**Background**
Teaching labs, test labs and small workshops want to automate pick-and-place, light pressing and screw feeding on an ordinary bench. They order from a catalogue and have no robot specialist. They need a compact four-axis SCARA robot arm that bolts down, plugs into our existing controller and can be serviced with hand tools. We expect to sell 1,000 a year.

We have our own machining, finishing and assembly. Established suppliers cover castings, profiles, plastics, rubber, sheet metal, electronics and drive components.

**Goals**
- Reach 400 mm, payload 3 kg, vertical stroke 150 mm, with the tool end able to come down to the mounting plane.
- Top speeds: shoulder 375°/s, elbow 600°/s, lift 1,250 mm/s, tool rotation 1,875°/s.
- Travel of at least ±115° at the shoulder and ±130° at the elbow, and ±360° at the tool.
- A short vertical push of 250 N anywhere in reach.
- Repeatability of 0.02 mm.
- Positions known at power-up without homing. After an emergency stop, a user can free the lift by hand.
- Works cost below €4,000 without the controller.

**Constraints**
- Bench: four M8 bolts on a 150 mm square.
- Tools have a 16 mm clamp bore.
- The controller stands apart, runs on 200 to 230 V and drives four servo motors of 600 W in total. It also gives 24 V.
- Fifteen signal cores, two 4 mm air tubes and one 6 mm tube must reach the forearm.
- Base with its cable fittings within 250 x 200 mm; height within 750 mm; mass within 20 kg, so that two people can place it easily.
- Dry indoor use. No 12 mm test finger may get inside the housings.

---

## What the numbers ask

The lift sets the pace. To reach 1,250 mm/s within half of its 150 mm stroke, it may use a ramp of 0.1 s, which covers 62.5 mm. I use the same ramp to size the other axes.

The 250 N push at full reach gives 250 x 0.4 = 100 N m of tilt at the shoulder and 50 N m at the elbow. With the arm forward, the base tips about its rear edge. The front bolts stand 168 mm from that edge, so they share 250 x 523 / 168 = 0.78 kN, with the robot's weight ignored.

When the arm pushes up, the weights add to the tilt. With the forearm's 8.4 kg centred about 90 mm from the elbow, they add 3 x 9.8 x 0.4 + 8.4 x 9.8 x 0.29 + 1.6 x 9.8 x 0.1 = 37 N m at the shoulder and 3 x 9.8 x 0.2 + 8.4 x 9.8 x 0.09 = 13 N m at the elbow. That makes 137 and 63 N m.

Repeatability of 0.02 mm at 400 mm is 10 arcseconds at the shoulder. One arcminute of gear play would already be 0.12 mm.

## Where the drives go

| Choice | Taken | Alternative | Why it loses |
|---|---|---|---|
| Arm reducers | strain wave units with crossed roller bearings | planetary gears | an arcminute of play is six times the repeatability |
| Elbow drive | motor and gear at the elbow | both in the base, with a belt through the arm | 44 N m on a 34.4 mm pitch radius is 1.28 kN; a 15 mm belt bears 300 N |
| Lift and roll | one ball screw spline shaft with two turning nuts | screw and guide, with the roll motor on the slide | the roll motor and its cables would travel with every stroke |
| Roll reduction | two belts, 4:1 each | one belt, 16:1 | with an 18-tooth pinion the wheel has 288 teeth and is 275 mm across; the forearm is 128 wide |
| Base | sawn from an extrusion | milled from a block | the block weighs 14 kg, the extruded blank about 3 kg |

The cost aim decides the last row. It also keeps us to two motor frame sizes.

The links are 200 mm each. The shoulder motor stands in the base. The elbow, lift and roll motors stand on the forearm frame.

## Four axes, four balances

All four motors turn at 5,000 rpm at the top speeds asked.

| Axis | Reduction | Needed on a 0.1 s ramp | Rated / peak |
|---|---|---|---|
| Shoulder | 80:1 | 1.3 kg m² x 65 rad/s² = 85 N m | 38 / 96 N m |
| Elbow | 50:1 | 0.27 kg m² x 105 rad/s² = 28 N m | 21 / 44 N m |
| Lift | 40:30 belt, lead 20 mm | 3.4 kg x (12.5 + 9.8) m/s² = 76 N; push 250 + 33 = 283 N | 100 / 283 N |
| Roll | 16:1 | 3 kg disc, 100 mm across: 1.2 N m | 4.6 / 9 N m |

The inertias include an estimated forearm of 8.4 kg. The lift and roll figures cover the load and the shaft or the load alone. By my estimate their turning pieces add about 5 kg x 12.5 m/s² = 62 N and 0.8 N m, which the peaks still cover. The shoulder's figure leaves little for its own rotor, so its ramp at full load may be longer than 0.1 s.

The roll's peak is held to 9 N m. That puts 9 / 0.0344 = 262 N in the 15 mm belt.

Turning the spline nut alone also lifts the shaft, so the lift motor must follow the roll. Full speed on both axes can then ask 5,417 rpm of it, and the controller slows that combination.

## A shaft that slides and turns

The shaft is 16 mm, as the tools ask, with an 11 mm bore for the user's lines. It is 345 mm long. Its tip stands 125 mm above the mounting plane when raised and 25 mm below it at full stroke.

The spline nut hangs in a housing under the nose. The ball nut sits above it in a dowelled carrier that bridges the roll pulley. Two clamp collars with bumpers stop the shaft 3 mm beyond each end. The upper bumper lands on a fixed bridge over the lift pulley, so it never meets a turning face.

## Links and stops

The inner arm is 35 mm thick and pocketed from below to a 7 mm skin. Across the first pocket the push gives 250 x 0.336 = 84 N m, or about 16 MPa. When the arm pushes up, load and forearm add 3 x 9.8 x 0.336 + 8.4 x 9.8 x 0.226 = 28 N m there, which makes 112 N m, or about 22 MPa. The forearm frame is 34 mm thick, with a 26 mm deep pocket for the roll belt.

Two M6 screw heads stop the shoulder at 133°. A urethane sleeve on a steel bush stops the elbow at 148.3°.

## How each piece is made

| Pieces | Material | Process and what it asks |
|---|---|---|
| Base body | 6063-T6 | extruded, sawn, milled; feet, walls and rails share one section |
| Side strips | 6063-T6 | extruded, sawn, tumbled, painted; 1.5 mm wall |
| Front and rear plates | 5052-H32 | laser cut, countersunk, anodised |
| Battery rack, plug bracket, head panel; head legs | DC01; S235 | laser cut, bent where needed, zinc plated |
| Inner arm, forearm frame, nut carrier, stop bridge, bearing block | 6061-T6 | milled; on all but the arm and the bridge, related bores in one set-up |
| Shoulder flange, motor adapter, seal holder, nose housing | 6061-T6 | turned |
| Roll pulley, lift pulley, counter wheel | 6061-T6 | turned from toothed stock; flange staked on |
| Motor posts; motor plates | 6061-T6 | sawn angle; laser-cut plate; both bare, to pass heat |
| Countershaft, stop collars; spacer, stop bush | C45; 11SMnPb30 | turned |
| Tension block | S235 | sawn, drilled |
| Riser bars | 6061-T6 | sawn, drilled |
| Cover, cap, band | ABS | injection moulded; drafted, 3 mm wall on the cover |
| Strain reliefs | TPE | moulded, slit so that leads enter sideways |
| Battery board | FR4 | placed and soldered |

Motors, strain wave units, the shaft with its nuts, belts, pinions, bearings, seals and cable fittings are bought.

## Lines over the elbow

A corrugated conduit rises from the base and lands on the elbow axis, so the elbow only twists it. It holds nine leads and three air tubes. A rubber insert in each end fitting grips the leads.

Four lithium cells behind the front plate keep the encoders' positions. The lift motor has a brake, and a button on the head frees it from a 24 V line that stays live after an emergency stop. That brake holds only the ball nut: with the roll motor off, the load can still screw the shaft down with 33 x 0.02 / 2π = 0.11 N m, so a safe hold without power is missed. The roll motor needs a brake too. It then grows to the lift motor's 137 mm and runs 3 mm into the button above it, which must move. The button's new place among the head's fittings and the leads to both brakes have to be worked out.

## Building and servicing it

1. The shoulder motor, adapter, gear and flange are joined on the bench and lowered into the base.
2. The inner arm goes on. The forearm frame follows, with its elbow gear and spline nut fitted.
3. The roll pulley, countershaft and carrier go in, then the shaft with its ball nut.
4. The small motors follow on their posts, then the stops, the elbow motor and the head.
5. The harness is drawn through and plugged in, and the cover is closed.

The elbow motor lifts out with its seal and the gear's wave generator, while the rest of the gear stays. The roll belt is tensioned from the side through a tunnel in the roll post. The rear plate comes 100 mm away with its lines attached.

## Check against the brief

| Target | Verdict |
|---|---|
| Reach, stroke, down to the mounting plane | met: 400 mm, 150 mm, 25 mm below it; on a flat bench the full stroke takes a riser, and near the shoulder's ends the controller limits the stroke |
| 3 kg payload | met on peak torque with the load centred on the shaft; continuous full-load cycles to be tested |
| Speeds | met singly, at the 5,000 rpm that the motors are bought for; full lift and roll together can be limited |
| Shoulder ±115°, tool ±360° | tool met: ±360°; shoulder ±130° as drawn, and that ±115° remains with the buffers and the moved conduit is to be checked |
| Elbow ±130° | ±146.6° with the shoulder straight; missed near the shoulder's ends, where the conduit is in the way: with the shoulder at 115°, the cover's side, some 80 mm above the deck, comes within about 5 mm of its centre line, and its radius is 17 mm. It must move toward the shoulder axis; its new place, its arch and the length of its lines have to be worked out. For the shaft, the controller limits the stroke there and leaves the elbow its 130°: the shaft then stands 2 x 200 x cos 65° = 169 mm from the shoulder axis, outside the base's corners at 152 mm; room for the tool and the lines behind the base to be checked |
| 250 N push | met by the drive as a peak, 100 N continuous. Upward with a full payload, 3.4 kg of load and shaft takes 33 N, and a peak of 250 N would leave 217 N; so the peak is 283 N. That asks 2.83 x 0.32 = 0.91 N m of the lift motor, which is bought for a peak of 0.95 N m. The gear bearings are in doubt: catalogues commonly allow cup-type units of sizes 20 and 17 about 90 and 65 N m of tilt. Against 137 N m the shoulder then misses, and with 63 N m the elbow has nothing over. Before release, the supplier must rate these units higher, or larger ones must be fitted |
| Repeatability 0.02 mm | to be tested |
| No homing, hand release | provided; to be tested |
| €4,000 | not costed: suppliers' prices and our own hours have to be added up before release; served by the extruded base, moulded covers and shared motor sizes |
| Bolts, 16 mm clamp bore | met in size; four spline tracks and a flat interrupt the shaft's round, so the tool's grip is to be tested |
| 600 W, 200 to 230 V | met: 2 x 200 + 2 x 100 W |
| Signals and air | met: 15 cores, tubes of 4, 4 and 6 mm |
| Base 250 x 200 mm | met: 226 x 178 mm over the cable gland |
| Height 750 mm | 637 mm with the arm straight, 662 mm on the riser; the conduit rises as the shoulder turns, to be tested |
| Mass 20 kg | 18 kg specified: by my estimate 17.4 kg by links and 0.6 kg of harness. The roll brake will add 0.3 kg, and the riser, which is laid down first, weighs 1.0 kg. That makes 19.3 kg in all, so the first robot is weighed |
| 12 mm finger | met: the widest way in is 11.5 mm, with the cap's plug pulled |
| Dry indoor use | met by finish: the steel that we make is zinc plated or blackened, the rest aluminium or plastic; nothing is sealed against water |

Two points in more detail:
- The shoulder's stop screws catch a pushed or jogged arm. They would not take one at full speed, which carries ½ x 1.3 x 6.55² = 28 J, so the controller brakes it first. In case it fails to, a safe stop is missed: the screws must become buffers that take those 28 J, the energy of the motor's rotor and the motor's push. Their travel and their seats have to be worked out. Like the conduit's move, they may cost some of the 15° beyond the brief. At full speed the elbow's 3 mm sleeve would face ½ x 0.27 x 10.5² = 15 J, at least 15 / 0.003 = 5 kN, and the lift's 3 mm bumpers ½ x (3.4 + 5) x 1.25² = 6.6 J. The sleeve needs more travel, and the bumpers and their collars' grip have to be worked out. The model that follows doesn't have the buffers, the sleeve's added travel, the roll brake with its moved button or the conduit's new place; all four must be in it before release.
- The shaft can pass below the mounting plane, so the robot needs a riser, a table edge or a stroke limit. A flat bench leaves only 125 mm of stroke, so a 25 mm riser comes in the box: two aluminium bars of 188 x 40 x 25 mm, sawn and drilled, one for under each foot, with four M8x50 bolts in place of the M8x25. A robot at a table edge stands without them, as the model does.

design.py (build123d, millimetres) builds the pieces and their assembly, and ends with product, the parts list, where each made piece names the folder of its shop programs. Its other words: bodies: what moves as one, the first standing still; joins: how the copies of a body hold; joints: a tree, each at 0 in the pose drawn; stops: copies that meet at the end of a range; couples: gears, screws, belts and cables; cables: drawn only; order: each copy with the way it comes from, and how far; show: about six seconds of the product at work; stands: false if it is held, hung or bolted down; mounted: what a wall, door or bench holds; yearly: how many are made in a year; spec: the ratings, loads, sizes and flows of such a product; drives: what moves each axis; tools: tool points with their payload; unit: two parts of one bought reducer or screw. Part 1 of 4:

FILE: design.py
"""Four-axis table-top SCARA robot: 400 mm reach, 3 kg payload, 150 mm stroke."""

import functools
from math import acos, asin, atan2, copysign, cos, degrees, dist, hypot, pi, radians, sin, sqrt, tan

from build123d import *


# ---- Axes
LINK_1, LINK_2, STROKE, OVERTRAVEL = 200, 200, 150, 3
J1_RANGE, J1_STOP, J2_RANGE, J2_STOP, J4_RANGE = 130, 133, 146.6, 148.3, 360
J1_RATIO, J2_RATIO, LEAD = 80, 50, 20

# ---- Metric threads, and the lead-in of every seat and spigot
PITCH = {3: 0.5, 4: 0.7, 5: 0.8, 6: 1.0}
CLEAR = {3: 3.4, 4: 4.5, 5: 5.5, 6: 6.6, 8: 9.0}
SINK_D, DRILL_POINT = 6.72, 140  # ISO 10642 M3
LEAD_IN, SPIGOT_PLAY = 0.5, 0.03
EDGE_BREAK = 0.3  # on the cut edges that a hand meets
DOWEL_D, DOWEL_L, DOWEL_HOLE, REAM_STOCK = 4, 12, 6.3, 0.2  # ISO 2338
DOWEL_SLOT = (5, DOWEL_D + 0.02)  # a dowel that only clocks its piece stands in a slot, which points at the pilot or dowel that centres it


def polar(r, angle, centre=(0, 0)):
    return (centre[0] + r * cos(radians(angle)), centre[1] + r * sin(radians(angle)))


def ring(d, count, start=0):
    return [polar(d / 2, start + 360 * k / count) for k in range(count)]


def both_sides(points):
    return [(x, side * y) for x, y in points for side in (-1, 1)]


def closed(half):
    """A half outline on the -y side, and its mirror image."""
    return [*half, *[(c[0], -c[1], *c[2:]) for c in reversed(half)]]


def box(x0, x1, y0, y1, r=0):
    return [(x0, y0, r), (x1, y0, r), (x1, y1, r), (x0, y1, r)]


# ---- Base: an extruded tube with feet, lying along x; origin on J1, at the table
BASE_FRONT, BASE_REAR, BASE_HALF, BASE_H = -65, 123, 66, 159
BASE_WALL, BASE_FLOOR, BASE_ROOF = 9, 10, 16
FOOT_HALF, FOOT_T, RELIEF_HALF, RELIEF_H = 89, 10, 49, 2
FOOT_NOSE, FOOT_NOSE_R, FOOT_TAIL = 29, 45, (10, 6)
FOOT_RUN_OUT = 4  # the break of a foot's nose stops this far short of the wall
STRIP_Z, RAIL_W, CHANNEL_W, CHANNEL_DEPTH, FLUTE_OFFSET, FLUTE_W = 79, 18.4, 26, 3.5, 19.5, 3
STRIP_PROUD, STRIP_WALL, STRIP_DEPTH, BOND_LINE = 1, 1.5, 4.2, 0.2
TABLE_HOLES = both_sides([(-45, 75), (105, 75)])  # four M8 on a square of 150
TABLE_DOWELS, TABLE_DOWEL_D, WASHER_T = both_sides([(30, 77)]), 6, 1.6
FOOT_EARTH, FLOOR_EARTH, DECK_EARTH, EARTH_WASHER = (117.5, -75), (109, 0), (35.5, 0), (4.3, 8, 0.5)
PLATE_W, PLATE_H, PLATE_R, PLATE_T, PLATE_Z, PLATE_PLAY = 120, 152, 4, 3, 80, 0.2
PLATE_HOLES, PLATE_THREAD = both_sides([(-55, 70), (55, 70)]), 7
FLANGE_D, FLANGE_T, FLANGE_PILOT, FLANGE_PLAY, FLANGE_H = 121, 8, 100, 0.1, 12
FLANGE_HOLES, FLANGE_SINK = ring(110, 8, 22.5), (8, 4.5)
CONDUIT_X, CONDUIT_D, FITTING_THREAD, FITTING_H, FITTING_BORE = 96, 34.5, 36, 40, 28
FITTING_SEAM, RIB_PITCH, RIB_D = 17, 5, 3.5  # the joint between fitting and socket, and the ribs of the conduit
# The conduit's socket screws home into the fitting, and drives a rubber insert 3.5 mm down a cone. The rubber is 12% more than the room that the lines leave it
FITTING_SEAT, GRIP_THREAD, GRIP_BORE, GRIP_Z, GRIP_RELIEF, GRIP_CONE = 20, 35, 26.5, 8, 1, 8
INSERT_H, INSERT_SQUEEZE, LEAD_PINCH = 12, 1, 0.7  # the free insert over its cone, and a lead over its hole
# The lines in the conduit: diameter, and place (outward of the arch, y). Nine leads lie round three air tubes
POWER_D, ENCODER_D, SIGNAL_D, EARTH_D, INSERT_SLIT = 5.5, 4.5, 3, 2.5, 1.2
LEAD_LANES = list(zip((EARTH_D, ENCODER_D, POWER_D, ENCODER_D, POWER_D, POWER_D, ENCODER_D, POWER_D, ENCODER_D), ring(20, 9, 180)))
LANES = [*LEAD_LANES, *zip((6, 4, 4), ring(7, 3, 180))]
GLAND_AT, GLAND_THREAD, GLAND_L = (-17, -25), 32, 38  # on the rear plate
REAR_UNIONS, REAR_SOCKET = {4: [(45, -25), (45, -45)], 6: [(45, -5)]}, (36, 20)
REAR_EARTH, EARTH_STUD = (2, 20), (4, 10)  # a clinch stud on the rear plate, in a spot 12 across that is masked from the anodising
PLATE_PULL = 100  # every line to the rear plate has the slack for it to come this far away
UNION_THREAD, UNION_OUT, UNION_IN = {4: 10, 6: 12}, 15, 14
SOCKET_CUT, SOCKET_SHELL, SOCKET_PITCH, SOCKET_IN = (20.5, 11.4), (19.3, 10.7), 25, 11  # D-sub to IEC 60807, shell size E, 15 poles

# ---- Battery rack and plug bracket
SHEET_T, SHEET_R = 3, 3
RACK_X, RACK_HALF, RACK_H, RACK_FOOT, RACK_HOLES = -37, 42, 102, 18, both_sides([(12, 30)])
CELL_D, CELL_L, CELL_Z, CELL_Y, CELL_OFF = 14.5, 50.5, 12, (-28.5, -9.5, 9.5, 28.5), 11
CLIP_T, CLIP_L, CLIP_PITCH, CLIP_GRIP = 0.5, 30, 18, 0.2
CLIP_HOLES = [(y, CELL_Z + CELL_L / 2 + side * CLIP_PITCH / 2) for y in CELL_Y for side in (-1, 1)]
BOARD_W, BOARD_H, BOARD_T, BOARD_Z, STANDOFF_D, STANDOFF_L = 80, 28, 1.6, 86, 4.2, 8
BOARD_HOLES = both_sides([(-35.5, 9.5), (35.5, 9.5)])
CELL_SOCKETS, BACKUP_SOCKET = [(x, -9) for x in (-24, -8, 8, 24)], (18, 9)
# The bracket stands off the rear plate: its foot's end, its web and its free end in y. A connector takes six small plugs in two rows.
# Both connectors lie in line with the gland and 36 mm before it, where the cores fan out and their plugs are drawn off
PLUGS_OFF, PLUGS_SPAN, PLUGS_Z, PLUGS_HOLES, PLUGS_EARTH = 56, (30, 15, -46), (23, 90), [(25, 33), (25, 80)], (-22, 30)
PLUG_Y, PLUG_GAP, PLUG_OUT, PLUG_EAR, PLUG_FLANGE = GLAND_AT[0], 1, 12, 5, 2
POWER_PLUGS, ENCODER_PLUGS = dict(plug=(10, 14), z=70), dict(plug=(7, 10), z=39)

# ---- Servo motors: square, flange, length, pilot, pilot's height, screw circle, screw, shaft, shaft's length
ARM_MOTOR = dict(side=60, flange=7.5, length=105.5, pilot=50, spigot=3, circle=70, screw=5, shaft=14, reach=30)
ROLL_MOTOR = dict(side=40, flange=5, length=100.5, pilot=30, spigot=2.5, circle=46, screw=4, shaft=8, reach=25)
LIFT_MOTOR = dict(ROLL_MOTOR, length=137)
SOCKET_OUT, MOTOR_SOCKET = 10, (8, 12)
ARM_SOCKETS = dict(power=(-5, 60), encoder=(5, 92))  # across, and behind the motor's face
ROLL_SOCKETS = dict(power=(5, 55), encoder=(-5, 89))
LIFT_SOCKETS = dict(power=(5, 55), encoder=(-5, 125))  # the brake's two poles are in the power socket
MOTOR_KEY = dict(w=5, length=16, floor=4, z=13)  # DIN 6885 A: its seat's floor from the axis, and where it begins

# ---- Strain wave units of sizes 20 and 17, measured from the motor's face
SEAT_H, GEAR_FLANGE, GEAR_SPIGOT, OUTPUT_PROUD, OUTPUT_PILOT = 17, 10, 3, 3, 2
J1_GEAR = dict(flange=93, body=72, spigot=56, cup=51, output=58, face=55, thick=14, seal=62, screw=5, holes=ring(82, 8, 22.5), out_screw=6, out_holes=ring(32, 8), dowel=polar(22.5, 157.5))
J2_GEAR = dict(flange=79, body=63, spigot=48, cup=43, output=49, face=54, thick=12, seal=54, screw=4, holes=ring(71, 6, 30), out_screw=5, out_holes=ring(27, 6), dowel=polar(19, 90))
SEAL_D, SEAL_W, SEAL_Z, SEAL_LIP, HUB_ROOM, CORD, CORD_GROOVE = 24, 5, 3.5, 20, 36, 1.5, (2.1, 1.2)
WAVE_Z, WAVE_CAP, MOTOR_THREAD = 11, 2.5, 10
SEAT_FLOOR, HOLDER_TOP, HOLDER_GROOVE_Z, HOLDER_RING = SEAT_H - GEAR_SPIGOT - 0.5, ARM_MOTOR["spigot"] + 0.2, 6, 47
MOTOR_HOLES = ring(ARM_MOTOR["circle"], 4, 45)
J1_MOTOR_Z = BASE_H - FLANGE_H - GEAR_FLANGE - SEAT_H

# ---- Inner arm: origin on J1, at its underside
ARM_Z, ARM_T, ARM_R1, ARM_R2, GEAR_GAP = 161, 35, 48, 45, 2
ARM_OUTLINE = [(0, 0, ARM_R1), (-LINK_1, 0, ARM_R2)]
ARM_POCKETS, ARM_SKIN = [box(-108, -64, -38, 38, 10), box(-160, -114, -37, 37, 10)], 7
J1_SINK, J2_SINK, TRANSPORT_HOLE, TRANSPORT_THREAD = (10.5, 6.5), (9.5, 9), (-55, 0), 8
ARM_J1_FACE = J1_MOTOR_Z + J1_GEAR["face"] - ARM_Z
ARM_J2_HOLES = [(x - LINK_1, y) for x, y in J2_GEAR["out_holes"]]
ARM_J2_DOWEL = (J2_GEAR["dowel"][0] - LINK_1, -J2_GEAR["dowel"][1])
ARM_SLOTS = [(J1_GEAR["dowel"], (0, 0)), (ARM_J2_DOWEL, (-LINK_1, 0))]  # each dowel, and the pilot that its slot points at

# ---- Hard stops: two M6 heads beside the conduit for J1, and a buffered bush under the forearm for J2.
# They catch an arm that is pushed or jogged past its range; at speed, the controller brakes ahead of the range's end
ARM_TAPER = degrees(asin((ARM_R1 - ARM_R2) / LINK_1))
STOP_Y, STOP_HEAD, STOP_WASHER = 28.5, 10, (6.1, 9.9, 1.6)
BUSH_D, BUSH_PILOT, BUSH_LIP, BUSH_SINK, STOP_THREAD, BUFFER_D, BUFFER_H = 16, 4, (19, 1.5), (10.5, 6), 15, 22, 12
J1_FLANK = radians(180 - J1_STOP + ARM_TAPER)
J1_STOPS = both_sides([(round((ARM_R1 + STOP_HEAD / 2 + STOP_Y * cos(J1_FLANK)) / sin(J1_FLANK), 1), STOP_Y)])
J2_STOP_AT = (-round((ARM_R2 + BUFFER_D / 2) / sin(radians(180 - J2_STOP - ARM_TAPER)), 1), 0)

# ---- Forearm: origin on J2, on the frame's top face, the deck
DECK_Z, FRAME_T, POCKET_DEPTH = 235, 34, 26
SHAFT_AT = (-LINK_2, 0)
NOSE, FLANK, HEEL, TAIL = (*SHAFT_AT, 45), (-72, 86, 150), (4, -14, 43), (51, -26, 8)  # circles that the outline wraps
FRAME_OUTLINE = [NOSE, *closed([FLANK, HEEL, TAIL])]
ARM_J2_FACE = DECK_Z - J2_GEAR["face"] - ARM_Z
GEAR_THREAD, DECK_THREAD = 12, 10
NOSE_D, NOSE_H, NOSE_PILOT, NOSE_SPIGOT, NOSE_BORE = 67, 19, 46, 4, 40
NOSE_Z = -FRAME_T - NOSE_H

# ---- Ball screw spline, 16 mm, with a bearing ring on each nut
SHAFT_D, SHAFT_BORE, SHAFT_L, SHAFT_TIP, TOOL_FLAT = 16, 11, 345, 125, (9, 25, 1)  # at full stroke the tip passes 25 below the mounting face
TRACKS, TRACK_D = ring(17.4, 4, 45), 3
RING_D, RING_L, RING_FLANGE, RING_T, RING_CIRCLE = 48, 15, 64, 5, 56
RING_HOLES = ring(RING_CIRCLE, 6)
SPLINE_NUT = dict(d=36, span=(-6, 38), race=(2, 10), holes=ring(25, 4, 45))
BALL_NUT = dict(d=32, span=(-22, 16), race=(-10, -2), holes=ring(25.5, 4, 45))
COLLAR_D, COLLAR_H, COLLAR_SLIT, COLLAR_SCREW, COLLAR_SEAT, COLLAR_SINK, COLLAR_TURN = 32, 10, 1.5, 12, 5, 7.5, 160
BUMPER_D, BUMPER_T = 28, 3
CARRIER_H, CARRIER_HOLES, CARRIER_DOWELS = 29, both_sides([(23, 38), (40, 40.5)]), both_sides([(31.5, 39.5)])
CARRIER_OUTLINE = closed([(-32, -32, 32), (8, -32, 7), (16, -41, 4), (45, -45.5, 4)])
BALL_RING_HOLES = ring(RING_CIRCLE, 6, 30)
BRIDGE_HOLES = BALL_RING_HOLES[1::3]
BRIDGE_H, BRIDGE_ROOF, BRIDGE_SPAN, BRIDGE_PAD, BRIDGE_BORE, BRIDGE_FOOT = 31, 8, 46, 34, 18, 8

# ---- Belt drives. All are 3GT. Half a groove, in three arcs from its rounded mouth to its root: across, and below the tips
GROOVE = [(1.16, 0), (0.99, 0.06), (0.9, 0.22), (0.8, 0.59), (0.6, 0.93), (0.32, 1.11), (0, 1.17)]
BELT_PITCH, PITCH_LINE, BELT_BACK, BELT_PLAY, TOOTH_H = 3, 0.38, 1.25, 0.5, 1.14
LIFT_PULLEY, LIFT_PINION, ROLL_PULLEY, COUNTER_PINION, COUNTER_WHEEL, ROLL_PINION = (40, 9), (30, 9), (72, 15), (18, 15), (72, 9), (18, 9)  # teeth, belt's width
LIFT_BELT, ROLL_BELT, FIRST_BELT = 357, 291, 255
RIM, RIM_T, RIM_SEAT, BEAD = 2, 1, {40: 34.5, 72: 63}, 0.5  # the flanges, and the bead that is rolled over a large pulley's
PULLEY_BORE, PULLEY_WEB, PULLEY_SINK, PULLEY_DISH, ROLL_SKIRT, LIFT_SKIRT = 17.5, 6, 6, 50, 4, 0.5  # a skirt: how far the teeth reach down over the nut
HUB_D, HUB_H, HUB_SLIT, HUB_SCREW, PINION_STEP, WHEEL_HOLES, WHEEL_HOLE_D = 20, 9, 1, (3.5, 7), 5, ring(50, 6), 10


def pitch_r(pulley):
    return pulley[0] * BELT_PITCH / (2 * pi)


def tip_r(pulley):
    return round(pitch_r(pulley) - PITCH_LINE, 2)


def rim_r(pulley):
    return round(tip_r(pulley) + RIM)


def face_w(pulley):
    return pulley[1] + 2 * BELT_PLAY


def tooth_points(pulley):
    """The ends and the middles of the arcs round a pulley's grooves and tips."""
    r, groove = tip_r(pulley), [*[(-u, v) for u, v in GROOVE], *GROOVE[-2::-1]]
    return [polar(r - v, degrees(u / r) + 360 * k / pulley[0]) for k in range(pulley[0]) for u, v in (*groove, (pi * r / pulley[0], 0))]


def centres(big, small, belt):
    """The distance at which a belt of that length is taut."""
    free = belt - pi * (pitch_r(big) + pitch_r(small))
    return round((free + sqrt(free**2 - 8 * (pitch_r(big) - pitch_r(small)) ** 2)) / 4, 1)


LIFT_SPLAY, ROLL_SPLAY, FIRST_SPLAY = 10, -9, -11  # the lift drive lies to the +y side of the centre line, the roll drive to the -y side
LIFT_AT = polar(centres(LIFT_PULLEY, LIFT_PINION, LIFT_BELT), LIFT_SPLAY, SHAFT_AT)
COUNTER_AT = polar(centres(ROLL_PULLEY, COUNTER_PINION, ROLL_BELT), ROLL_SPLAY, SHAFT_AT)
ROLL_AT = polar(centres(COUNTER_WHEEL, ROLL_PINION, FIRST_BELT), FIRST_SPLAY, COUNTER_AT)
BELT_POCKET, LIGHTENING = [(*SHAFT_AT, 37), (*COUNTER_AT, 14)], box(-78, -57, -36, 36, 10)

# ---- Countershaft, in two 6201 bearings with snap rings
# ISO 464: the groove begins 1.90 to 2.06 from the face and the ring, 1.02 to 1.12 thick, lies behind that, so it seats 2.92 to 3.18 from the face
BEARING = dict(bore=12, d=32, w=10, ring=36.7, land=2, ring_t=1.1, split=18.4)
RING_SEAT, BEARING_LOW, BEARING_HIGH = BEARING["land"] + BEARING["ring_t"], 0.5, 31  # the two outer faces, over the deck
SPACER_D, SUPPORT_RING, BLOCK_WASHER = 16, (12, 18, 1.2), (4.3, 12, 1.6)
WHEEL_WASHER = (4.3, 12, 2)  # hardened, since it spans the wheel's bore and bears on its rim alone
PINION_SEAT, WHEEL_SEAT, PINION_THREAD = 8, 10, 7
PINION_KEY, WHEEL_KEY, KEY_PLAY = dict(w=2, length=10, floor=2.8, z=-12.5), dict(w=3, length=8, floor=3.2, z=33), 0.2
# The block slides aslant of its belt, so that a straight driver reaches the pull screw from the side, through a tunnel in the roll post's foot
PULL_SPLAY, PULL_Z, TUNNEL_W, TUNNEL_H = -30, 7.5, 8, 12
BLOCK_T, BLOCK_BOSS, BLOCK_FRONT, BLOCK_REAR, BLOCK_EAR, SLOT_TRAVEL = 12, 39, 21, 30, 8, 4
BLOCK_SLOTS = [(side * x, side * y) for side in (-1, 1) for x, y in ((2, -27), (16, -22))]
BLOCK_EARS = [(*at, BLOCK_EAR) for at in BLOCK_SLOTS]
BLOCK_OUTLINE = [*BLOCK_EARS[:2], (0, 0, BLOCK_FRONT), *BLOCK_EARS[2:], *closed([(BLOCK_REAR - 4, -4, 4)])]
# The shaft hangs on the upper snap ring. The lower one stays 0.05 to 0.9 free at the limits of all sizes, so that the wheel's screw clamps the inner rings and the spacer alone
BLOCK_RELIEF = 0.5
BLOCK_H, RECESS_H, SPACER_L = BEARING_HIGH - RING_SEAT, BEARING_LOW + RING_SEAT + BLOCK_RELIEF, BEARING_HIGH - BEARING_LOW - 2 * BEARING["w"]
TENSION_X, TENSION_BAR, TENSION_H, TENSION_L, TENSION_HOLES = 38, 10, 12, 26, both_sides([(0, 8)])
# Where the teeth of each stage begin
ROLL_TEETH_Z = NOSE_Z + SPLINE_NUT["span"][1] - ROLL_SKIRT
FIRST_TEETH_Z = BEARING_HIGH + SUPPORT_RING[2]
LIFT_TEETH_Z = CARRIER_H + BALL_NUT["span"][1] - LIFT_SKIRT

# ---- A small motor slides with its plate on a post of angle bar 50 x 50 x 10; from the lift motor's axis, the roll motor's being mirrored
POST_CORNER, POST_LEG, POST_WALL, POST_THREAD, POST_SINK = (31.5, 30.5), 50, 10, 12, (8, 4.5)
POST_HOLES, POST_FEET = [(26.5, 25.5), (26.5, -14), (-13, 25.5)], [(26.5, 25.5), (26.5, -6), (-13, 25.5)]
MOUNT_T, MOUNT_PLAY, MOUNT_EDGE, MOUNT_REAR, MOUNT_WASHER = 6, 0.3, -21, 32.5, (4.3, 9, 0.8)
LUG_Y, LUG_W, LUG_T, LUG_H, LUG_NOTCH = 6, 10, 4.5, 7, (24.5, 13)
LIFT_POST, ROLL_POST = (z + ROLL_MOTOR["reach"] - MOUNT_T for z in (LIFT_TEETH_Z, FIRST_TEETH_Z))
SMALL_MOTOR_HOLES = ring(ROLL_MOTOR["circle"], 4, 45)


def turned_to(points, angle, centre):
    return [polar(hypot(x, y), angle + degrees(atan2(y, x)), centre) for x, y in points]


def sided(points, side):
    return [(c[0], side * c[1], *c[2:]) for c in points]


POST_SCREWS = [*turned_to(POST_FEET, 0, LIFT_AT), *turned_to(sided(POST_FEET, -1), 0, ROLL_AT)]
BLOCK_HOLES = turned_to(BLOCK_SLOTS, PULL_SPLAY, COUNTER_AT)
TENSION_SCREWS = turned_to(TENSION_HOLES, PULL_SPLAY, polar(TENSION_X, PULL_SPLAY, COUNTER_AT))

# ---- Head: a panel on two legs, which carries the conduit and the user's connections
PANEL_Z, PANEL_OUTLINE = 211, closed([(-80, -41, 5), (28, -41, 24)])
LEG_OUT, LEG_IN, LEG_SPAN, LEG_TAB, LEG_RELIEF = 45, 31, (-38, 14), 8, 9
LEG_HOLES, PANEL_HOLES = both_sides([(-17, 35), (-7, 35)]), both_sides([(-25, 35), (1, 35)])
HEAD_UNIONS, HEAD_SOCKET, BUTTON_AT, BUTTON_THREAD, BUTTON_IN = {4: [(-35, 17), (-35, -17)], 6: [(-35, 0)]}, (-51, 0), (-66, -15), 12, 20

# ---- Cover: an egg-shaped tower, and a hood with a slanted, bevelled shoulder
WALL, HOOD_INSET, HOOD_DRAFT, HOOD_BEVEL, HOOD_BLEND, TOWER_BLEND = 3, 2.5, 1.1, (3.2, 8.5), 6, 3
BAND_H, COVER_FOOT, BAND_EDGE, BAND_PLAY, BAND_HOLES = 4, 2, 1.5, 0.4, both_sides([(-203.5, 41.3), (50, 27)])
HOOD_SIDE = [(-199, COVER_FOOT), (-197.5, 47, 25), (-134.5, 218.5, 18), (60, 214)]
# An egg: front, widest place, rear, half width, height on the shaft's axis, slope
TOWER_FOOT = (-237.5, -186, -104, 39.5, COVER_FOOT, 0)
TOWER_RIM = (-225.5, -180, -116, 32.5, 250.5, 0.24)
CAP_SKIRT = (-225.2, -180, -116.3, 32.2, 258.5, 0.22)
CAP_TOP = (-217, -177, -119.5, 27.5, 270.5, 0.15)
WINDOW, COVER_HOLES, BOSS_D, CORE_DRAFT = closed([(-77, -29, 8), (26, -29, 26)]), both_sides([(-58, 37), (12, 36)]), 7, 1.5
CAP_WALL, CAP_HOLE, CAP_BLEND, DECK_HOLE = 2.2, 28, 4, 31.8
WELL_BLEND, WELL_ROOT = 1.1, 0.6  # the inside radii at the well's floor, and under the cap's top
WELL_DEPTH, WELL_HOLE, CAP_PLUG_H, CAP_PLUG_TAB = 24, 11.5, 8, (3, 14, 18)
CAP_SCREWS, CAP_BOSS, CAP_PILOT, CAP_PAD = [(-170, -16), (-170, 16), (-137, 0)], 6, 2.3, 4.2
# Cover and band are gated from below. A pocket in the deck under each gate takes its vestige, so that both lie flat
COVER_GATE, BAND_GATE = (FLANK[0], FLANK[2] - FLANK[1] - HOOD_INSET - WALL / 2), (TAIL[0] + TAIL[2], 0)
GATE_POCKET_L, GATE_POCKET_W, GATE_POCKET_DEPTH = 14, 5, 0.8
GATE_POCKETS = [Location(COVER_GATE), Location(BAND_GATE, 90)]


# ================================================================ Sketches and cutters

def rounded(corners):
    """A polygon whose corners (x, y, radius) are rounded."""
    ends = []
    for before, corner, after in zip(corners[-1:] + corners[:-1], corners, corners[1:] + corners[:1]):
        tip, r = Vector(*corner[:2]), corner[2] if len(corner) > 2 else 0
        back, on = (Vector(*before[:2]) - tip).normalized(), (Vector(*after[:2]) - tip).normalized()
        half = acos(max(back.dot(on), -1)) / 2
        ends.append((tip + back * r / tan(half), tip + (back + on).normalized() * (r / sin(half) - r), tip + on * r / tan(half)) if r else (tip, None, tip))
    with BuildSketch() as sketch:
        with BuildLine():
            for (start, middle, end), following in zip(ends, ends[1:] + ends[:1]):
                if middle is not None:
                    ThreePointArc(start, middle, end)
                if (following[0] - end).length > 1e-6:
                    Line(end, following[0])
        make_face()
    face = sketch.face()
    return face if face.normal_at().Z > 0 else -face


def wrapped(circles, inset=0):
    """The outline of a string drawn round circles (x, y, radius), anticlockwise."""
    circles = [(x, y, r - inset) for x, y, r in circles]
    pairs = list(zip(circles, circles[1:] + circles[:1]))
    normals = [degrees(atan2(b[1] - a[1], b[0] - a[0]) - acos((a[2] - b[2]) / dist(a[:2], b[:2]))) for a, b in pairs]
    with BuildSketch() as sketch:
        with BuildLine():
            for k, (a, b) in enumerate(pairs):
                CenterArc(a[:2], a[2], normals[k - 1], (normals[k] - normals[k - 1]) % 360)
                Line(polar(a[2], normals[k], a), polar(b[2], normals[k], b))
        make_face()
    return sketch.face()


def chamfered(corners):
    """A half section (radius, z, chamfer) with its chamfers cut."""
    points = []
    for before, corner, after in zip(corners[-1:] + corners[:-1], corners, corners[1:] + corners[:1]):
        cut = corner[2] if len(corner) > 2 else 0
        points += [tuple(c + (o - c) * cut / dist(corner[:2], other[:2]) for c, o in zip(corner[:2], other)) for other in (before, after)] if cut else [corner[:2]]
    return points


def half_section(corners):
    return Plane.XZ * rounded(chamfered(corners))


def level(z, points=((0, 0),), up=True):
    """Places at height z that look up or down."""
    return [Location((x, y, z), (0 if up else 180, 0, 0)) for x, y in points]


def drilled_depth(d, depth):
    return depth + 3 * PITCH[d]


@functools.cache
def tapped(d, depth):
    """A blind tapped hole below z = 0, with its tap drill's run-out and point."""
    core, end = (d - PITCH[d]) / 2, drilled_depth(d, depth)
    with BuildPart() as hole:
        revolve(half_section([(0, 0), (d / 2, 0), (d / 2, -depth), (core, -depth), (core, -end), (0, -end - core / tan(radians(DRILL_POINT / 2)))]), Axis.Z)
    return hole.part


@functools.cache
def bored(d, depth, lead_in=0):
    """A flat-bottomed hole below z = 0."""
    mouth = [(d / 2 + lead_in, 0), (d / 2, -lead_in)] if lead_in else [(d / 2, 0)]
    with BuildPart() as hole:
        revolve(half_section([(0, 0), *mouth, (d / 2, -depth), (0, -depth)]), Axis.Z)
    return hole.part


def dowel_hole():
    """Blind and reamed, with its drill's run-out and point."""
    core, end = (DOWEL_D - REAM_STOCK) / 2, DOWEL_HOLE + 1
    with BuildPart() as hole:
        revolve(half_section([(0, 0), (DOWEL_D / 2, 0), (DOWEL_D / 2, -DOWEL_HOLE), (core, -DOWEL_HOLE), (core, -end), (0, -end - core / tan(radians(DRILL_POINT / 2)))]), Axis.Z)
    return hole.part


def dowel_slot(at, toward):
    """The outline of the slot for a dowel at that place."""
    with BuildSketch() as slot:
        with Locations(at):
            SlotOverall(*DOWEL_SLOT, rotation=degrees(atan2(toward[1] - at[1], toward[0] - at[0])))
    return slot.face()


def countersunk(depth):
    return bored(CLEAR[3], depth, (SINK_D - CLEAR[3]) / 2)


def bent(path, t, r):
    """The section of a sheet t thick whose middle runs along path, with inside bend radius r."""
    points = [Vector(*p) for p in path]
    ways = [(b - a).normalized() for a, b in zip(points, points[1:])]
    sides = []
    for side in (1, -1):
        normals = [Vector(-w.Y, w.X) * side * t / 2 for w in ways]
        knees = [(*tuple(p + m + n)[:2], r if a.cross(b).Z * side > 0 else r + t) for p, m, n, a, b in zip(points[1:], normals, normals[1:], ways, ways[1:])]
        sides += [tuple(points[0] + normals[0])[:2], *knees, tuple(points[-1] + normals[-1])[:2]][::side]
    return rounded(sides)


CUT, LOW = Mode.SUBTRACT, (Align.CENTER, Align.CENTER, Align.MIN)

# ================================================================ Base

RAIL_OUT = BASE_HALF + STRIP_PROUD - STRIP_WALL - BOND_LINE
BASE_SIDE = [
    (RELIEF_HALF - RELIEF_H, RELIEF_H), (RELIEF_HALF, 0), (FOOT_HALF, 0, 0.5), (FOOT_HALF, FOOT_T, 1), (BASE_HALF, FOOT_T, 0.5),
    *[(BASE_HALF - depth, STRIP_Z - FLUTE_OFFSET + dz) for depth, dz in ((0, -FLUTE_W / 2), (FLUTE_W / 2, 0), (0, FLUTE_W / 2))],
    (BASE_HALF, STRIP_Z - CHANNEL_W / 2, 0.5), (BASE_HALF - CHANNEL_DEPTH, STRIP_Z - CHANNEL_W / 2, 0.5), (BASE_HALF - CHANNEL_DEPTH, STRIP_Z - RAIL_W / 2, 0.5), (RAIL_OUT, STRIP_Z - RAIL_W / 2, 0.5),
    (RAIL_OUT, STRIP_Z + RAIL_W / 2, 0.5), (BASE_HALF - CHANNEL_DEPTH, STRIP_Z + RAIL_W / 2, 0.5), (BASE_HALF - CHANNEL_DEPTH, STRIP_Z + CHANNEL_W / 2, 0.5), (BASE_HALF, STRIP_Z + CHANNEL_W / 2, 0.5),
    *[(BASE_HALF - depth, STRIP_Z + FLUTE_OFFSET + dz) for depth, dz in ((0, -FLUTE_W / 2), (FLUTE_W / 2, 0), (0, FLUTE_W / 2))],
    (BASE_HALF, BASE_H, 1.5)]
BASE_SECTION = [*BASE_SIDE, *[(-c[0], *c[1:]) for c in reversed(BASE_SIDE)]]
BASE_VOID = [(BASE_WALL - BASE_HALF, BASE_FLOOR, 12), (BASE_HALF - BASE_WALL, BASE_FLOOR, 12), (BASE_HALF - BASE_WALL, BASE_H - BASE_ROOF, 2), (BASE_WALL - BASE_HALF, BASE_H - BASE_ROOF, 2)]
FRONT_FACE = Plane((BASE_FRONT + PLATE_T, 0, PLATE_Z), x_dir=(0, -1, 0), z_dir=(-1, 0, 0))
REAR_FACE = Plane((BASE_REAR - PLATE_T, 0, PLATE_Z), x_dir=(0, 1, 0), z_dir=(1, 0, 0))
FLOOR_HOLES = [(RACK_X + x, y) for x, y in RACK_HOLES]


def foot_corners(run_out=0):
    """The rounded nose and the cut tail of the foot on the -y side."""
    with BuildLine():
        nose = RadiusArc((BASE_FRONT, -BASE_HALF), (BASE_FRONT + FOOT_NOSE, -FOOT_HALF), -FOOT_NOSE_R).edge()
        tail = Line((BASE_REAR - FOOT_TAIL[0], -FOOT_HALF), (BASE_REAR, FOOT_TAIL[1] - FOOT_HALF)).edge()
    return nose.trim(run_out / nose.length, 1), tail


def foot_breaks():
    """What the chamfers take off the corners of both feet, above and below."""
    with BuildPart() as breaks:
        for edge in foot_corners(FOOT_RUN_OUT):
            for z in (0, FOOT_T):
                path = Pos(0, 0, z) * edge
                with BuildSketch(Plane(path @ 0, x_dir=(0, 0, 1), z_dir=path % 0)):
                    RegularPolygon(EDGE_BREAK, 4)
                sweep(path=path)
        mirror(about=Plane.XZ)
    return breaks.part


def make_base_body():
    with BuildPart() as body:
        with BuildSketch(Plane.YZ.offset(BASE_FRONT)):
            add(rounded(BASE_SECTION))
            add(rounded(BASE_VOID), mode=CUT)
        extrude(amount=BASE_REAR - BASE_FRONT)
        chamfer([edge for end in body.faces().filter_by(Axis.X) for edge in end.outer_wire().edges()], EDGE_BREAK)
        # Corners of the feet
        with BuildSketch():
            for edge, end in zip(foot_corners(), (BASE_FRONT, BASE_REAR)):
                with BuildLine():
                    add(edge)
                    Polyline(edge @ 1, (end, -FOOT_HALF), edge @ 0)
                make_face()
            mirror(about=Plane.XZ)
        extrude(amount=FOOT_T + 0.5, both=True, mode=CUT)
        add(foot_breaks(), mode=CUT)
        # Recesses for the two plates
        for face in (FRONT_FACE, REAR_FACE):
            with BuildSketch(face):
                RectangleRounded(PLATE_W, PLATE_H, PLATE_R)
            extrude(amount=PLATE_T, mode=CUT)
            chamfer(body.faces().filter_by(Axis.X).sort_by(Axis(face.origin, face.z_dir))[-1].inner_wires()[0].edges(), EDGE_BREAK)
            with Locations(*[face.location * Pos(x, y) for x, y in PLATE_HOLES]):
                add(tapped(3, PLATE_THREAD), mode=CUT)
        # Roof: seat of the shoulder flange, conduit thread, stop screws
        with Locations((0, 0, BASE_H)):
            add(bored(FLANGE_D, FLANGE_T, EDGE_BREAK), mode=CUT)
        with Locations((0, 0, BASE_H - FLANGE_T)):
            add(bored(FLANGE_PILOT, BASE_ROOF - FLANGE_T, LEAD_IN), mode=CUT)
            with Locations(*FLANGE_HOLES):
                add(bored(4, BASE_ROOF - FLANGE_T), mode=CUT)
        with Locations((CONDUIT_X, 0, BASE_H)):
            add(bored(FITTING_THREAD, BASE_ROOF), mode=CUT)
        with Locations(*level(BASE_H, J1_STOPS)):
            add(bored(6, BASE_ROOF), mode=CUT)
        # Feet and floor
        for d, points in ((CLEAR[8], TABLE_HOLES), (TABLE_DOWEL_D, TABLE_DOWELS), (4, [FOOT_EARTH, FLOOR_EARTH]), (3, FLOOR_HOLES)):
            with Locations(*level(FOOT_T, points)):
                add(bored(d, FOOT_T), mode=CUT)
    return body.part


STRIP_IN, STRIP_OUT = RAIL_W / 2 + BOND_LINE, RAIL_W / 2 + BOND_LINE + STRIP_WALL
STRIP_SECTION = closed([(0, -STRIP_IN, 0.4), (STRIP_WALL - STRIP_DEPTH, -STRIP_IN, 0.4), (STRIP_WALL - STRIP_DEPTH, -STRIP_OUT, 0.4), (STRIP_WALL, -STRIP_OUT, 1.6)])


def make_side_strip():
    """A channel that caps the rail on each side of the base. Its wall is stiff enough for the tumbler"""
    with BuildPart() as strip:
        extrude(Plane.YZ * rounded(STRIP_SECTION), (BASE_REAR - BASE_FRONT) / 2, both=True)
    return strip.part


PLATE_OUTLINE = box(PLATE_PLAY - PLATE_W / 2, PLATE_W / 2 - PLATE_PLAY, PLATE_PLAY - PLATE_H / 2, PLATE_H / 2 - PLATE_PLAY, PLATE_R)
PANEL_PLAY = 0.3  # on the holes of unions, button and glands


def d_shape(length, height):
    """A D-sub's outline, with sides that lean by 10 degrees."""
    corner, lean = length / 2 + 0.5, height * tan(radians(10))
    return [(lean - corner, -height / 2, 2.6), (corner - lean, -height / 2, 2.6), (corner, height / 2, 2.6), (-corner, height / 2, 2.6)]


def socket_cut(at, along_x=True):
    return [(at[0] + x, at[1] + y, r) if along_x else (at[0] - y, at[1] + x, r) for x, y, r in d_shape(*SOCKET_CUT)]


def socket_holes(at, along_x=True):
    return [polar(SOCKET_PITCH / 2, angle + (0 if along_x else 90), at) for angle in (0, 180)]


def union_holes(unions):
    return [(at, UNION_THREAD[tube] + PANEL_PLAY) for tube, places in unions.items() for at in places]


BRACKET_HOLES = [(y, z - PLATE_Z) for y, z in PLUGS_HOLES]
REAR_HOLES = [(GLAND_AT, GLAND_THREAD + PANEL_PLAY), *union_holes(REAR_UNIONS), *[(at, CLEAR[3]) for at in BRACKET_HOLES]]


def make_front_plate():
    """The batteries' lid."""
    with BuildPart() as plate:
        extrude(rounded(PLATE_OUTLINE), PLATE_T)
        with Locations(*level(PLATE_T, PLATE_HOLES)):
            add(countersunk(PLATE_T), mode=CUT)
    return plate.part


def make_rear_plate():
    """Carries the cable gland, the plug bracket, the air unions, the user's socket and its own earth stud"""
    with BuildPart() as plate:
        add(make_front_plate())
        with BuildSketch():
            add(rounded(socket_cut(REAR_SOCKET)))
            for at, d in [*REAR_HOLES, (REAR_EARTH, EARTH_STUD[0]), *[(at, 3) for at in socket_holes(REAR_SOCKET)]]:
                with Locations(at):
                    Circle(d / 2)
        extrude(amount=PLATE_T, mode=CUT)
    return plate.part


FLANGE_SECTION = [(J1_GEAR["body"] / 2, 0, LEAD_IN), ((FLANGE_PILOT - FLANGE_PLAY) / 2, 0, LEAD_IN), ((FLANGE_PILOT - FLANGE_PLAY) / 2, FLANGE_H - FLANGE_T),
                  (FLANGE_D / 2 - PLATE_PLAY, FLANGE_H - FLANGE_T, LEAD_IN), (FLANGE_D / 2 - PLATE_PLAY, FLANGE_H, 0.3), (J1_GEAR["body"] / 2, FLANGE_H, LEAD_IN)]


def make_shoulder_flange():
    """The J1 drive hangs from it, so that it goes into the base as one unit."""
    with BuildPart() as flange:
        revolve(half_section(FLANGE_SECTION), Axis.Z)
        with Locations(*level(FLANGE_H, FLANGE_HOLES)):
            CounterBoreHole(CLEAR[4] / 2, FLANGE_SINK[0] / 2, FLANGE_SINK[1])
        with Locations(*J1_GEAR["holes"]):
            Hole(J1_GEAR["screw"] / 2)
    return flange.part


SEAL_FLOOR = SEAL_Z + SEAL_W
# From a gear toward its motor: room for the wave generator's hub, and the lip seal's shoulder and seat
SEAL_SEAT = [(HUB_ROOM / 2, SEAT_FLOOR), (HUB_ROOM / 2, SEAL_FLOOR + 1.5), (SEAL_LIP / 2, SEAL_FLOOR + 1.5), (SEAL_LIP / 2, SEAL_FLOOR), (SEAL_D / 2, SEAL_FLOOR)]
ADAPTER_SECTION = [(J1_GEAR["flange"] / 2, 0, LEAD_IN), (J1_GEAR["flange"] / 2, SEAT_H, LEAD_IN), (J1_GEAR["spigot"] / 2, SEAT_H, LEAD_IN), (J1_GEAR["spigot"] / 2, SEAT_FLOOR), *SEAL_SEAT,
                   (SEAL_D / 2, SEAL_Z, LEAD_IN), (ARM_MOTOR["pilot"] / 2, SEAL_Z), (ARM_MOTOR["pilot"] / 2, 0, LEAD_IN)]


def make_motor_adapter():
    """Between the J1 motor and its gear"""
    with BuildPart() as adapter:
        revolve(half_section(ADAPTER_SECTION), Axis.Z)
        with Locations(*J1_GEAR["holes"]):
            Hole(CLEAR[J1_GEAR["screw"]] / 2)
        with Locations(*level(0, MOTOR_HOLES, up=False)):
            add(tapped(ARM_MOTOR["screw"], MOTOR_THREAD), mode=CUT)
    return adapter.part


RACK_STANDOFFS = [(x, BOARD_Z + y) for x, y in BOARD_HOLES]


def angle_section(height, foot):
    return Plane.XZ * bent([(SHEET_T / 2, height), (SHEET_T / 2, SHEET_T / 2), (foot, SHEET_T / 2)], SHEET_T, SHEET_R)


def make_battery_rack():
    """Stands behind the front plate with the cell clips and their board"""
    with BuildPart() as rack:
        extrude(angle_section(RACK_H, RACK_FOOT), RACK_HALF, both=True)
        with BuildSketch(Plane.YZ):
            with Locations(*CLIP_HOLES):
                Circle(3 / 2)
            with Locations(*RACK_STANDOFFS):
                Circle(STANDOFF_D / 2)
        extrude(amount=SHEET_T, mode=CUT)
        with Locations(*RACK_HOLES):
            Hole(CLEAR[3] / 2)
    return rack.part


def plug_places(plugs):
    w, h = plugs["plug"]
    return [(column * (w + PLUG_GAP), row * (h + PLUG_GAP) / 2) for row in (1, -1) for column in (-1, 0, 1)]


def plug_body(plugs):
    return 3 * plugs["plug"][0] + 4 * PLUG_GAP, 2 * plugs["plug"][1] + 3 * PLUG_GAP


def plug_window(plugs):
    w, h = (size / 2 + PLATE_PLAY for size in plug_body(plugs))
    return box(PLUG_Y - w, PLUG_Y + w, plugs["z"] - h, plugs["z"] + h, 1)


PLUG_WINDOWS = [plug_window(plugs) for plugs in (POWER_PLUGS, ENCODER_PLUGS)]
PLUG_SCREWS = [(PLUG_Y + side * (plug_body(plugs)[0] / 2 + PLUG_EAR), plugs["z"]) for plugs in (POWER_PLUGS, ENCODER_PLUGS) for side in (-1, 1)]
WEB_EARTH = Location((PLUGS_EARTH[0], PLUGS_SPAN[1] - SHEET_T / 2, PLUGS_EARTH[1]), (90, 0, 0))


def make_plug_bracket():
    """Holds both connectors before the gland. It comes away with the rear plate, which bares the J1 motor's sockets"""
    (start, web, end), foot, upright = PLUGS_SPAN, -SHEET_T / 2, SHEET_T / 2 - PLUGS_OFF
    with BuildPart() as bracket:
        extrude(Pos(0, 0, PLUGS_Z[0]) * bent([(foot, start), (foot, web), (upright, web), (upright, end)], SHEET_T, SHEET_R), PLUGS_Z[1] - PLUGS_Z[0])
        with BuildSketch(Plane.YZ):
            add([rounded(window) for window in PLUG_WINDOWS])
            with Locations(*PLUG_SCREWS, *PLUGS_HOLES):
                Circle(3 / 2)
        extrude(amount=-PLUGS_OFF, mode=CUT)
        with Locations(WEB_EARTH):
            add(bored(4, SHEET_T), mode=CUT)
    return bracket.part


def cone_r(rise):
    """The fitting's cone, that far above its narrow end."""
    return FITTING_BORE / 2 + rise * tan(radians(GRIP_CONE))


INSERT_Z, INSERT_R = GRIP_Z - INSERT_H, [cone_r(rise) + INSERT_SQUEEZE / 2 for rise in (0, INSERT_H - GRIP_RELIEF)]


def insert_holes():
    """A hole for each line. Those of the leads are tight, and are slit to the rim, since the leads have plugs."""
    with BuildPart() as holes:
        for lane in LANES:
            r = (lane[0] - LEAD_PINCH * (lane in LEAD_LANES)) / 2
            with Locations(lane[1]):
                Cone(r - 0.1, r, INSERT_H, align=LOW)
        for _, (x, y) in LEAD_LANES:
            with BuildSketch(Location((x, y, 0), degrees(atan2(y, x)))):
                Rectangle(INSERT_R[1], INSERT_SLIT, align=(Align.MIN, Align.CENTER))
            extrude(amount=INSERT_H, taper=-0.5)
    return holes.part


def insert_body():
    return turned([(0, 0), (INSERT_R[0], 0, LEAD_IN), (INSERT_R[1], INSERT_H - GRIP_RELIEF), (INSERT_R[1], INSERT_H), (0, INSERT_H)])


def make_strain_relief():
    """A cone, drawn at its free size. The leads are pressed in from the side; squeezed in the fitting, it holds each against pull and twist"""
    with BuildPart() as insert:
        add(insert_body())
        add(insert_holes(), mode=CUT)
    return insert.part


def make_battery_board():
    """Joins the four cells through fuses and diodes and feeds the encoders' memories"""
    with BuildPart() as board:
        Box(BOARD_W, BOARD_H, BOARD_T, align=LOW)
        with Locations(*BOARD_HOLES):
            Hole(3.2 / 2)
    return board.part


# ================================================================ Links

def make_inner_arm():
    with BuildPart() as arm:
        extrude(wrapped(ARM_OUTLINE), ARM_T)
        chamfer(arm.edges().filter_by(Plane.XY), LEAD_IN)
        extrude([rounded(pocket) for pocket in ARM_POCKETS], ARM_T - ARM_SKIN, mode=CUT)
        chamfer([edge for rim in arm.faces().sort_by(Axis.Z)[0].inner_wires() for edge in rim.edges()], EDGE_BREAK)
        # J1: the gear enters from below, and is screwed from above
        with Locations(*level(0, up=False)):
            add(bored(J1_GEAR["body"] + GEAR_GAP, ARM_J1_FACE - OUTPUT_PILOT, LEAD_IN), mode=CUT)
        with Locations(*level(ARM_J1_FACE - OUTPUT_PILOT, up=False)):
            add(bored(J1_GEAR["output"], OUTPUT_PILOT, LEAD_IN), mode=CUT)
        with Locations(*level(ARM_T, J1_GEAR["out_holes"])):
            add(bored(*J1_SINK, EDGE_BREAK), mode=CUT)
            Hole(CLEAR[6] / 2)
        # J2: the gear enters from above, and is screwed from below
        with Locations((-LINK_1, 0, ARM_T)):
            add(bored(J2_GEAR["body"] + GEAR_GAP, ARM_T - ARM_J2_FACE - OUTPUT_PILOT, LEAD_IN), mode=CUT)
        with Locations((-LINK_1, 0, ARM_J2_FACE + OUTPUT_PILOT)):
            add(bored(J2_GEAR["output"], OUTPUT_PILOT, LEAD_IN), mode=CUT)
        with Locations(*level(0, ARM_J2_HOLES, up=False)):
            add(bored(*J2_SINK, EDGE_BREAK), mode=CUT)
            Hole(CLEAR[5] / 2)
        # Each gear's dowel clocks the arm by the flanks of a slot, which is drilled through
        with Locations(J1_GEAR["dowel"], ARM_J2_DOWEL):
            Hole((DOWEL_D - REAM_STOCK) / 2)
        for slot, z, side in zip(ARM_SLOTS, (ARM_J1_FACE, ARM_J2_FACE), (1, -1)):
            extrude(Pos(0, 0, z) * dowel_slot(*slot), DOWEL_HOLE, dir=(0, 0, side), mode=CUT)
        with Locations((*TRANSPORT_HOLE, ARM_T)):
            add(tapped(5, TRANSPORT_THREAD), mode=CUT)
    return arm.part


def at_shaft(points):
    return [(SHAFT_AT[0] + x, y) for x, y in points]


DECK_HOLES = [*at_shaft(CARRIER_HOLES), *BLOCK_HOLES, *TENSION_SCREWS, *LEG_HOLES, DECK_EARTH]

def make_forearm_frame():
    with BuildPart() as frame:
        extrude(wrapped(FRAME_OUTLINE), -FRAME_T)
        chamfer(frame.edges().group_by(Axis.Z)[0], LEAD_IN)
        extrude([wrapped(BELT_POCKET), rounded(LIGHTENING)], -POCKET_DEPTH, mode=CUT)
        chamfer(frame.edges().group_by(Axis.Z)[-1], EDGE_BREAK)
        # J2: the motor stands on the deck, the gear hangs in a pocket under it, and one stepped bore pilots both
        add(bored(ARM_MOTOR["pilot"], SEAT_FLOOR, LEAD_IN), mode=CUT)
        with Locations(*level(-SEAT_H, up=False)):
            add(bored(J2_GEAR["spigot"], SEAT_H, LEAD_IN), mode=CUT)
        with Locations(*level(-FRAME_T, up=False)):
            add(bored(J2_GEAR["flange"] + GEAR_GAP, FRAME_T - SEAT_H, EDGE_BREAK), mode=CUT)
        with Locations(*level(-SEAT_H, J2_GEAR["holes"], up=False)):
            add(tapped(J2_GEAR["screw"], GEAR_THREAD), mode=CUT)
        with Locations(*MOTOR_HOLES):
            add(tapped(ARM_MOTOR["screw"], MOTOR_THREAD), mode=CUT)
        with Locations(*level(-FRAME_T, [J2_STOP_AT], up=False)):
            add(bored(BUSH_D, BUSH_PILOT, LEAD_IN), mode=CUT)
        with Locations(*level(BUSH_PILOT - FRAME_T, [J2_STOP_AT], up=False)):
            add(tapped(6, STOP_THREAD), mode=CUT)
        # Nose
        with Locations(*level(-FRAME_T, [SHAFT_AT], up=False)):
            add(bored(NOSE_PILOT, FRAME_T - POCKET_DEPTH, LEAD_IN), mode=CUT)
            with Locations(*RING_HOLES):
                add(bored(4, FRAME_T - POCKET_DEPTH), mode=CUT)
        # Deck
        with Locations(*DECK_HOLES):
            add(tapped(4, DECK_THREAD), mode=CUT)
        with Locations(*BAND_HOLES):
            add(tapped(3, DECK_THREAD), mode=CUT)
        with Locations(*at_shaft(CARRIER_DOWELS)):
            add(dowel_hole(), mode=CUT)
        with Locations(*level(-FRAME_T, POST_SCREWS, up=False)):
            add(bored(*POST_SINK, EDGE_BREAK), mode=CUT)
            Hole(CLEAR[4] / 2)
        with BuildSketch():
            with Locations(*GATE_POCKETS):
                SlotOverall(GATE_POCKET_L, GATE_POCKET_W)
        extrude(amount=-GATE_POCKET_DEPTH, mode=CUT)
    return frame.part


HOLDER_R, HOLDER_ROOT = ARM_MOTOR["pilot"] / 2 - SPIGOT_PLAY, ARM_MOTOR["pilot"] / 2 - CORD_GROOVE[1]
HOLDER_SECTION = [(HOLDER_R, HOLDER_TOP, LEAD_IN), (HOLDER_R, SEAT_FLOOR, 0.3), *SEAL_SEAT, (SEAL_D / 2, HOLDER_TOP, LEAD_IN)]


def make_seal_holder():
    """Lies under the J2 motor and lifts out with it and the wave generator, while the gear and the forearm stay"""
    with BuildPart() as holder:
        revolve(half_section(HOLDER_SECTION), Axis.Z)
        revolve(half_section(box(HOLDER_ROOT, HOLDER_R + 1, HOLDER_GROOVE_Z, HOLDER_GROOVE_Z + CORD_GROOVE[0])), Axis.Z, mode=CUT)
    return holder.part


def sleeve(bore, d, length, edge=0.3):
    return [(bore / 2, 0, edge), (d / 2, 0, edge), (d / 2, length, edge), (bore / 2, length, edge)]


BUSH_H, BUSH_R = BUSH_LIP[1] + BUFFER_H + BUSH_PILOT, BUSH_D / 2 - SPIGOT_PLAY
BUSH_SECTION = [(BUSH_SINK[0] / 2, 0), (BUSH_LIP[0] / 2, 0, 0.3), (BUSH_LIP[0] / 2, BUSH_LIP[1]), (BUSH_R, BUSH_LIP[1]), (BUSH_R, BUSH_H, LEAD_IN),
                (CLEAR[6] / 2, BUSH_H, 0.3), (CLEAR[6] / 2, BUSH_SINK[1]), (BUSH_SINK[0] / 2, BUSH_SINK[1])]


def make_stop_bush():
    """Set into the frame. Its lip holds the urethane buffer, which meets either flank of the inner arm"""
    with BuildPart() as bush:
        revolve(half_section(BUSH_SECTION), Axis.Z)
    return bush.part


NOSE_SECTION = [(RING_D / 2, 0, LEAD_IN), (NOSE_D / 2, 0, LEAD_IN), (NOSE_D / 2, NOSE_H, LEAD_IN), ((NOSE_PILOT - SPIGOT_PLAY) / 2, NOSE_H),
                ((NOSE_PILOT - SPIGOT_PLAY) / 2, NOSE_H + NOSE_SPIGOT, LEAD_IN), (NOSE_BORE / 2, NOSE_H + NOSE_SPIGOT, LEAD_IN), (NOSE_BORE / 2, RING_L + 0.5), (RING_D / 2, RING_L + 0.5)]


def make_nose_housing():
    """Seats the spline nut's bearing ring under the frame."""
    with BuildPart() as nose:
        revolve(half_section(NOSE_SECTION), Axis.Z)
        with Locations(*RING_HOLES):
            Hole(CLEAR[4] / 2)
    return nose.part


# ================================================================ Lift and roll drives

def make_nut_carrier():
    """Bridges the roll pulley and seats the ball nut's bearing ring. One dowel centres it, and the other clocks it in a slot"""
    with BuildPart() as carrier:
        extrude(rounded(CARRIER_OUTLINE), CARRIER_H)
        with Locations((0, 0, CARRIER_H)):
            add(bored(RING_D, CARRIER_H, LEAD_IN), mode=CUT)
            with Locations(*BALL_RING_HOLES):
                add(tapped(4, DECK_THREAD), mode=CUT)
        with Locations(*CARRIER_HOLES):
            Hole(CLEAR[4] / 2)
        with Locations(*level(0, CARRIER_DOWELS, up=False)):
            add(dowel_hole(), mode=CUT)
        extrude(dowel_slot(*CARRIER_DOWELS), DOWEL_HOLE, dir=(0, 0, 1), mode=CUT)
    return carrier.part


BRIDGE_OUTLINE = [circle for at in BRIDGE_HOLES for circle in ((*at, BRIDGE_FOOT / 2), (0, 0, BRIDGE_PAD / 2))]


def make_stop_bridge():
    """Stands on the ball nut's ring, astride the lift pulley, so that the upper bumper lands on a face that doesn't turn"""
    with BuildPart() as bridge:
        extrude(wrapped(BRIDGE_OUTLINE), BRIDGE_H)
        Box(BRIDGE_PAD, BRIDGE_SPAN, BRIDGE_H - BRIDGE_ROOF, align=LOW, mode=CUT)
        with Locations((0, 0, BRIDGE_H)):
            add(bored(BRIDGE_BORE, BRIDGE_ROOF, LEAD_IN), mode=CUT)
        with Locations(*BRIDGE_HOLES):
            Hole(CLEAR[4] / 2)
    return bridge.part


@functools.cache
def tooth_gaps(pulley):
    """What lies between a pulley's teeth, which begin at z = 0, and the round of its flange."""
    points = tooth_points(pulley)
    with BuildPart() as gaps:
        with BuildSketch():
            Circle(rim_r(pulley))
            with BuildLine():
                for start, middle, end in zip(points[::2], points[1::2], [*points[2::2], points[0]]):
                    ThreePointArc(start, middle, end)
            make_face(mode=CUT)
        extrude(amount=face_w(pulley))
    return gaps.part


PULLEY_FOOT = -RIM_T - BEAD


def pulley_section(pulley, inside, staked):
    """Under the teeth lies the seat of the flange, with a lip that is rolled out into a bead."""
    seat, stock = RIM_SEAT[pulley[0]] / 2, tip_r(pulley) + RIM / 2
    lip = [(seat, -RIM_T), (seat + BEAD, -RIM_T), (seat + BEAD, PULLEY_FOOT)] if staked else [(seat, PULLEY_FOOT - BEAD), (seat - BEAD, PULLEY_FOOT - BEAD), (seat - BEAD, PULLEY_FOOT)]
    return [(stock, face_w(pulley)), (stock, 0), (seat, 0), *lip, *inside]


def over_nut(nut, skirt):
    return [(nut["d"] / 2, PULLEY_FOOT, 0.3), (nut["d"] / 2, skirt), (PULLEY_BORE / 2, skirt)]


ROLL_WEB, LIFT_WEB, WHEEL_RECESS = ROLL_SKIRT + PULLEY_WEB, LIFT_SKIRT + PULLEY_WEB, RIM_SEAT[COUNTER_WHEEL[0]] / 2 - 2 * BEAD
ROLL_INSIDE = [*over_nut(SPLINE_NUT, ROLL_SKIRT), (PULLEY_BORE / 2, ROLL_WEB), (PULLEY_DISH / 2, ROLL_WEB), (PULLEY_DISH / 2, face_w(ROLL_PULLEY), 0.3)]
LIFT_INSIDE = [*over_nut(BALL_NUT, LIFT_SKIRT), (PULLEY_BORE / 2, face_w(LIFT_PULLEY), 0.3)]
WHEEL_INSIDE = [(WHEEL_RECESS, PULLEY_FOOT), (WHEEL_RECESS, 0), (WHEEL_SEAT / 2, 0, 0.3), (WHEEL_SEAT / 2, face_w(COUNTER_WHEEL), 0.3)]


def make_roll_pulley(staked=True):
    """On the spline nut. Each large pulley has a flange below, and each pinion one on both sides"""
    with BuildPart() as pulley:
        revolve(half_section(pulley_section(ROLL_PULLEY, ROLL_INSIDE, staked)), Axis.Z)
        add(tooth_gaps(ROLL_PULLEY), mode=CUT)
        with Locations(*SPLINE_NUT["holes"]):
            Hole(CLEAR[3] / 2)
    return pulley.part


def make_lift_pulley(staked=True):
    """On the ball nut"""
    with BuildPart() as pulley:
        revolve(half_section(pulley_section(LIFT_PULLEY, LIFT_INSIDE, staked)), Axis.Z)
        add(tooth_gaps(LIFT_PULLEY), mode=CUT)
        with Locations(*level(face_w(LIFT_PULLEY), BALL_NUT["holes"])):
            CounterBoreHole(CLEAR[3] / 2, PULLEY_SINK / 2, face_w(LIFT_PULLEY) - LIFT_WEB)
    return pulley.part


def keyway_r(key):
    return key["floor"] + key["w"] + KEY_PLAY


def keyway(key):
    return rounded(box(0, keyway_r(key), -key["w"] / 2, key["w"] / 2))


def parallel_key(key):
    """Where it lies in its shaft."""
    with BuildPart() as part:
        with BuildSketch(Plane((key["floor"], 0, key["z"] + key["length"] / 2), x_dir=(0, 0, 1), z_dir=(1, 0, 0))):
            SlotOverall(key["length"], key["w"])
        extrude(amount=key["w"])
    return part.part
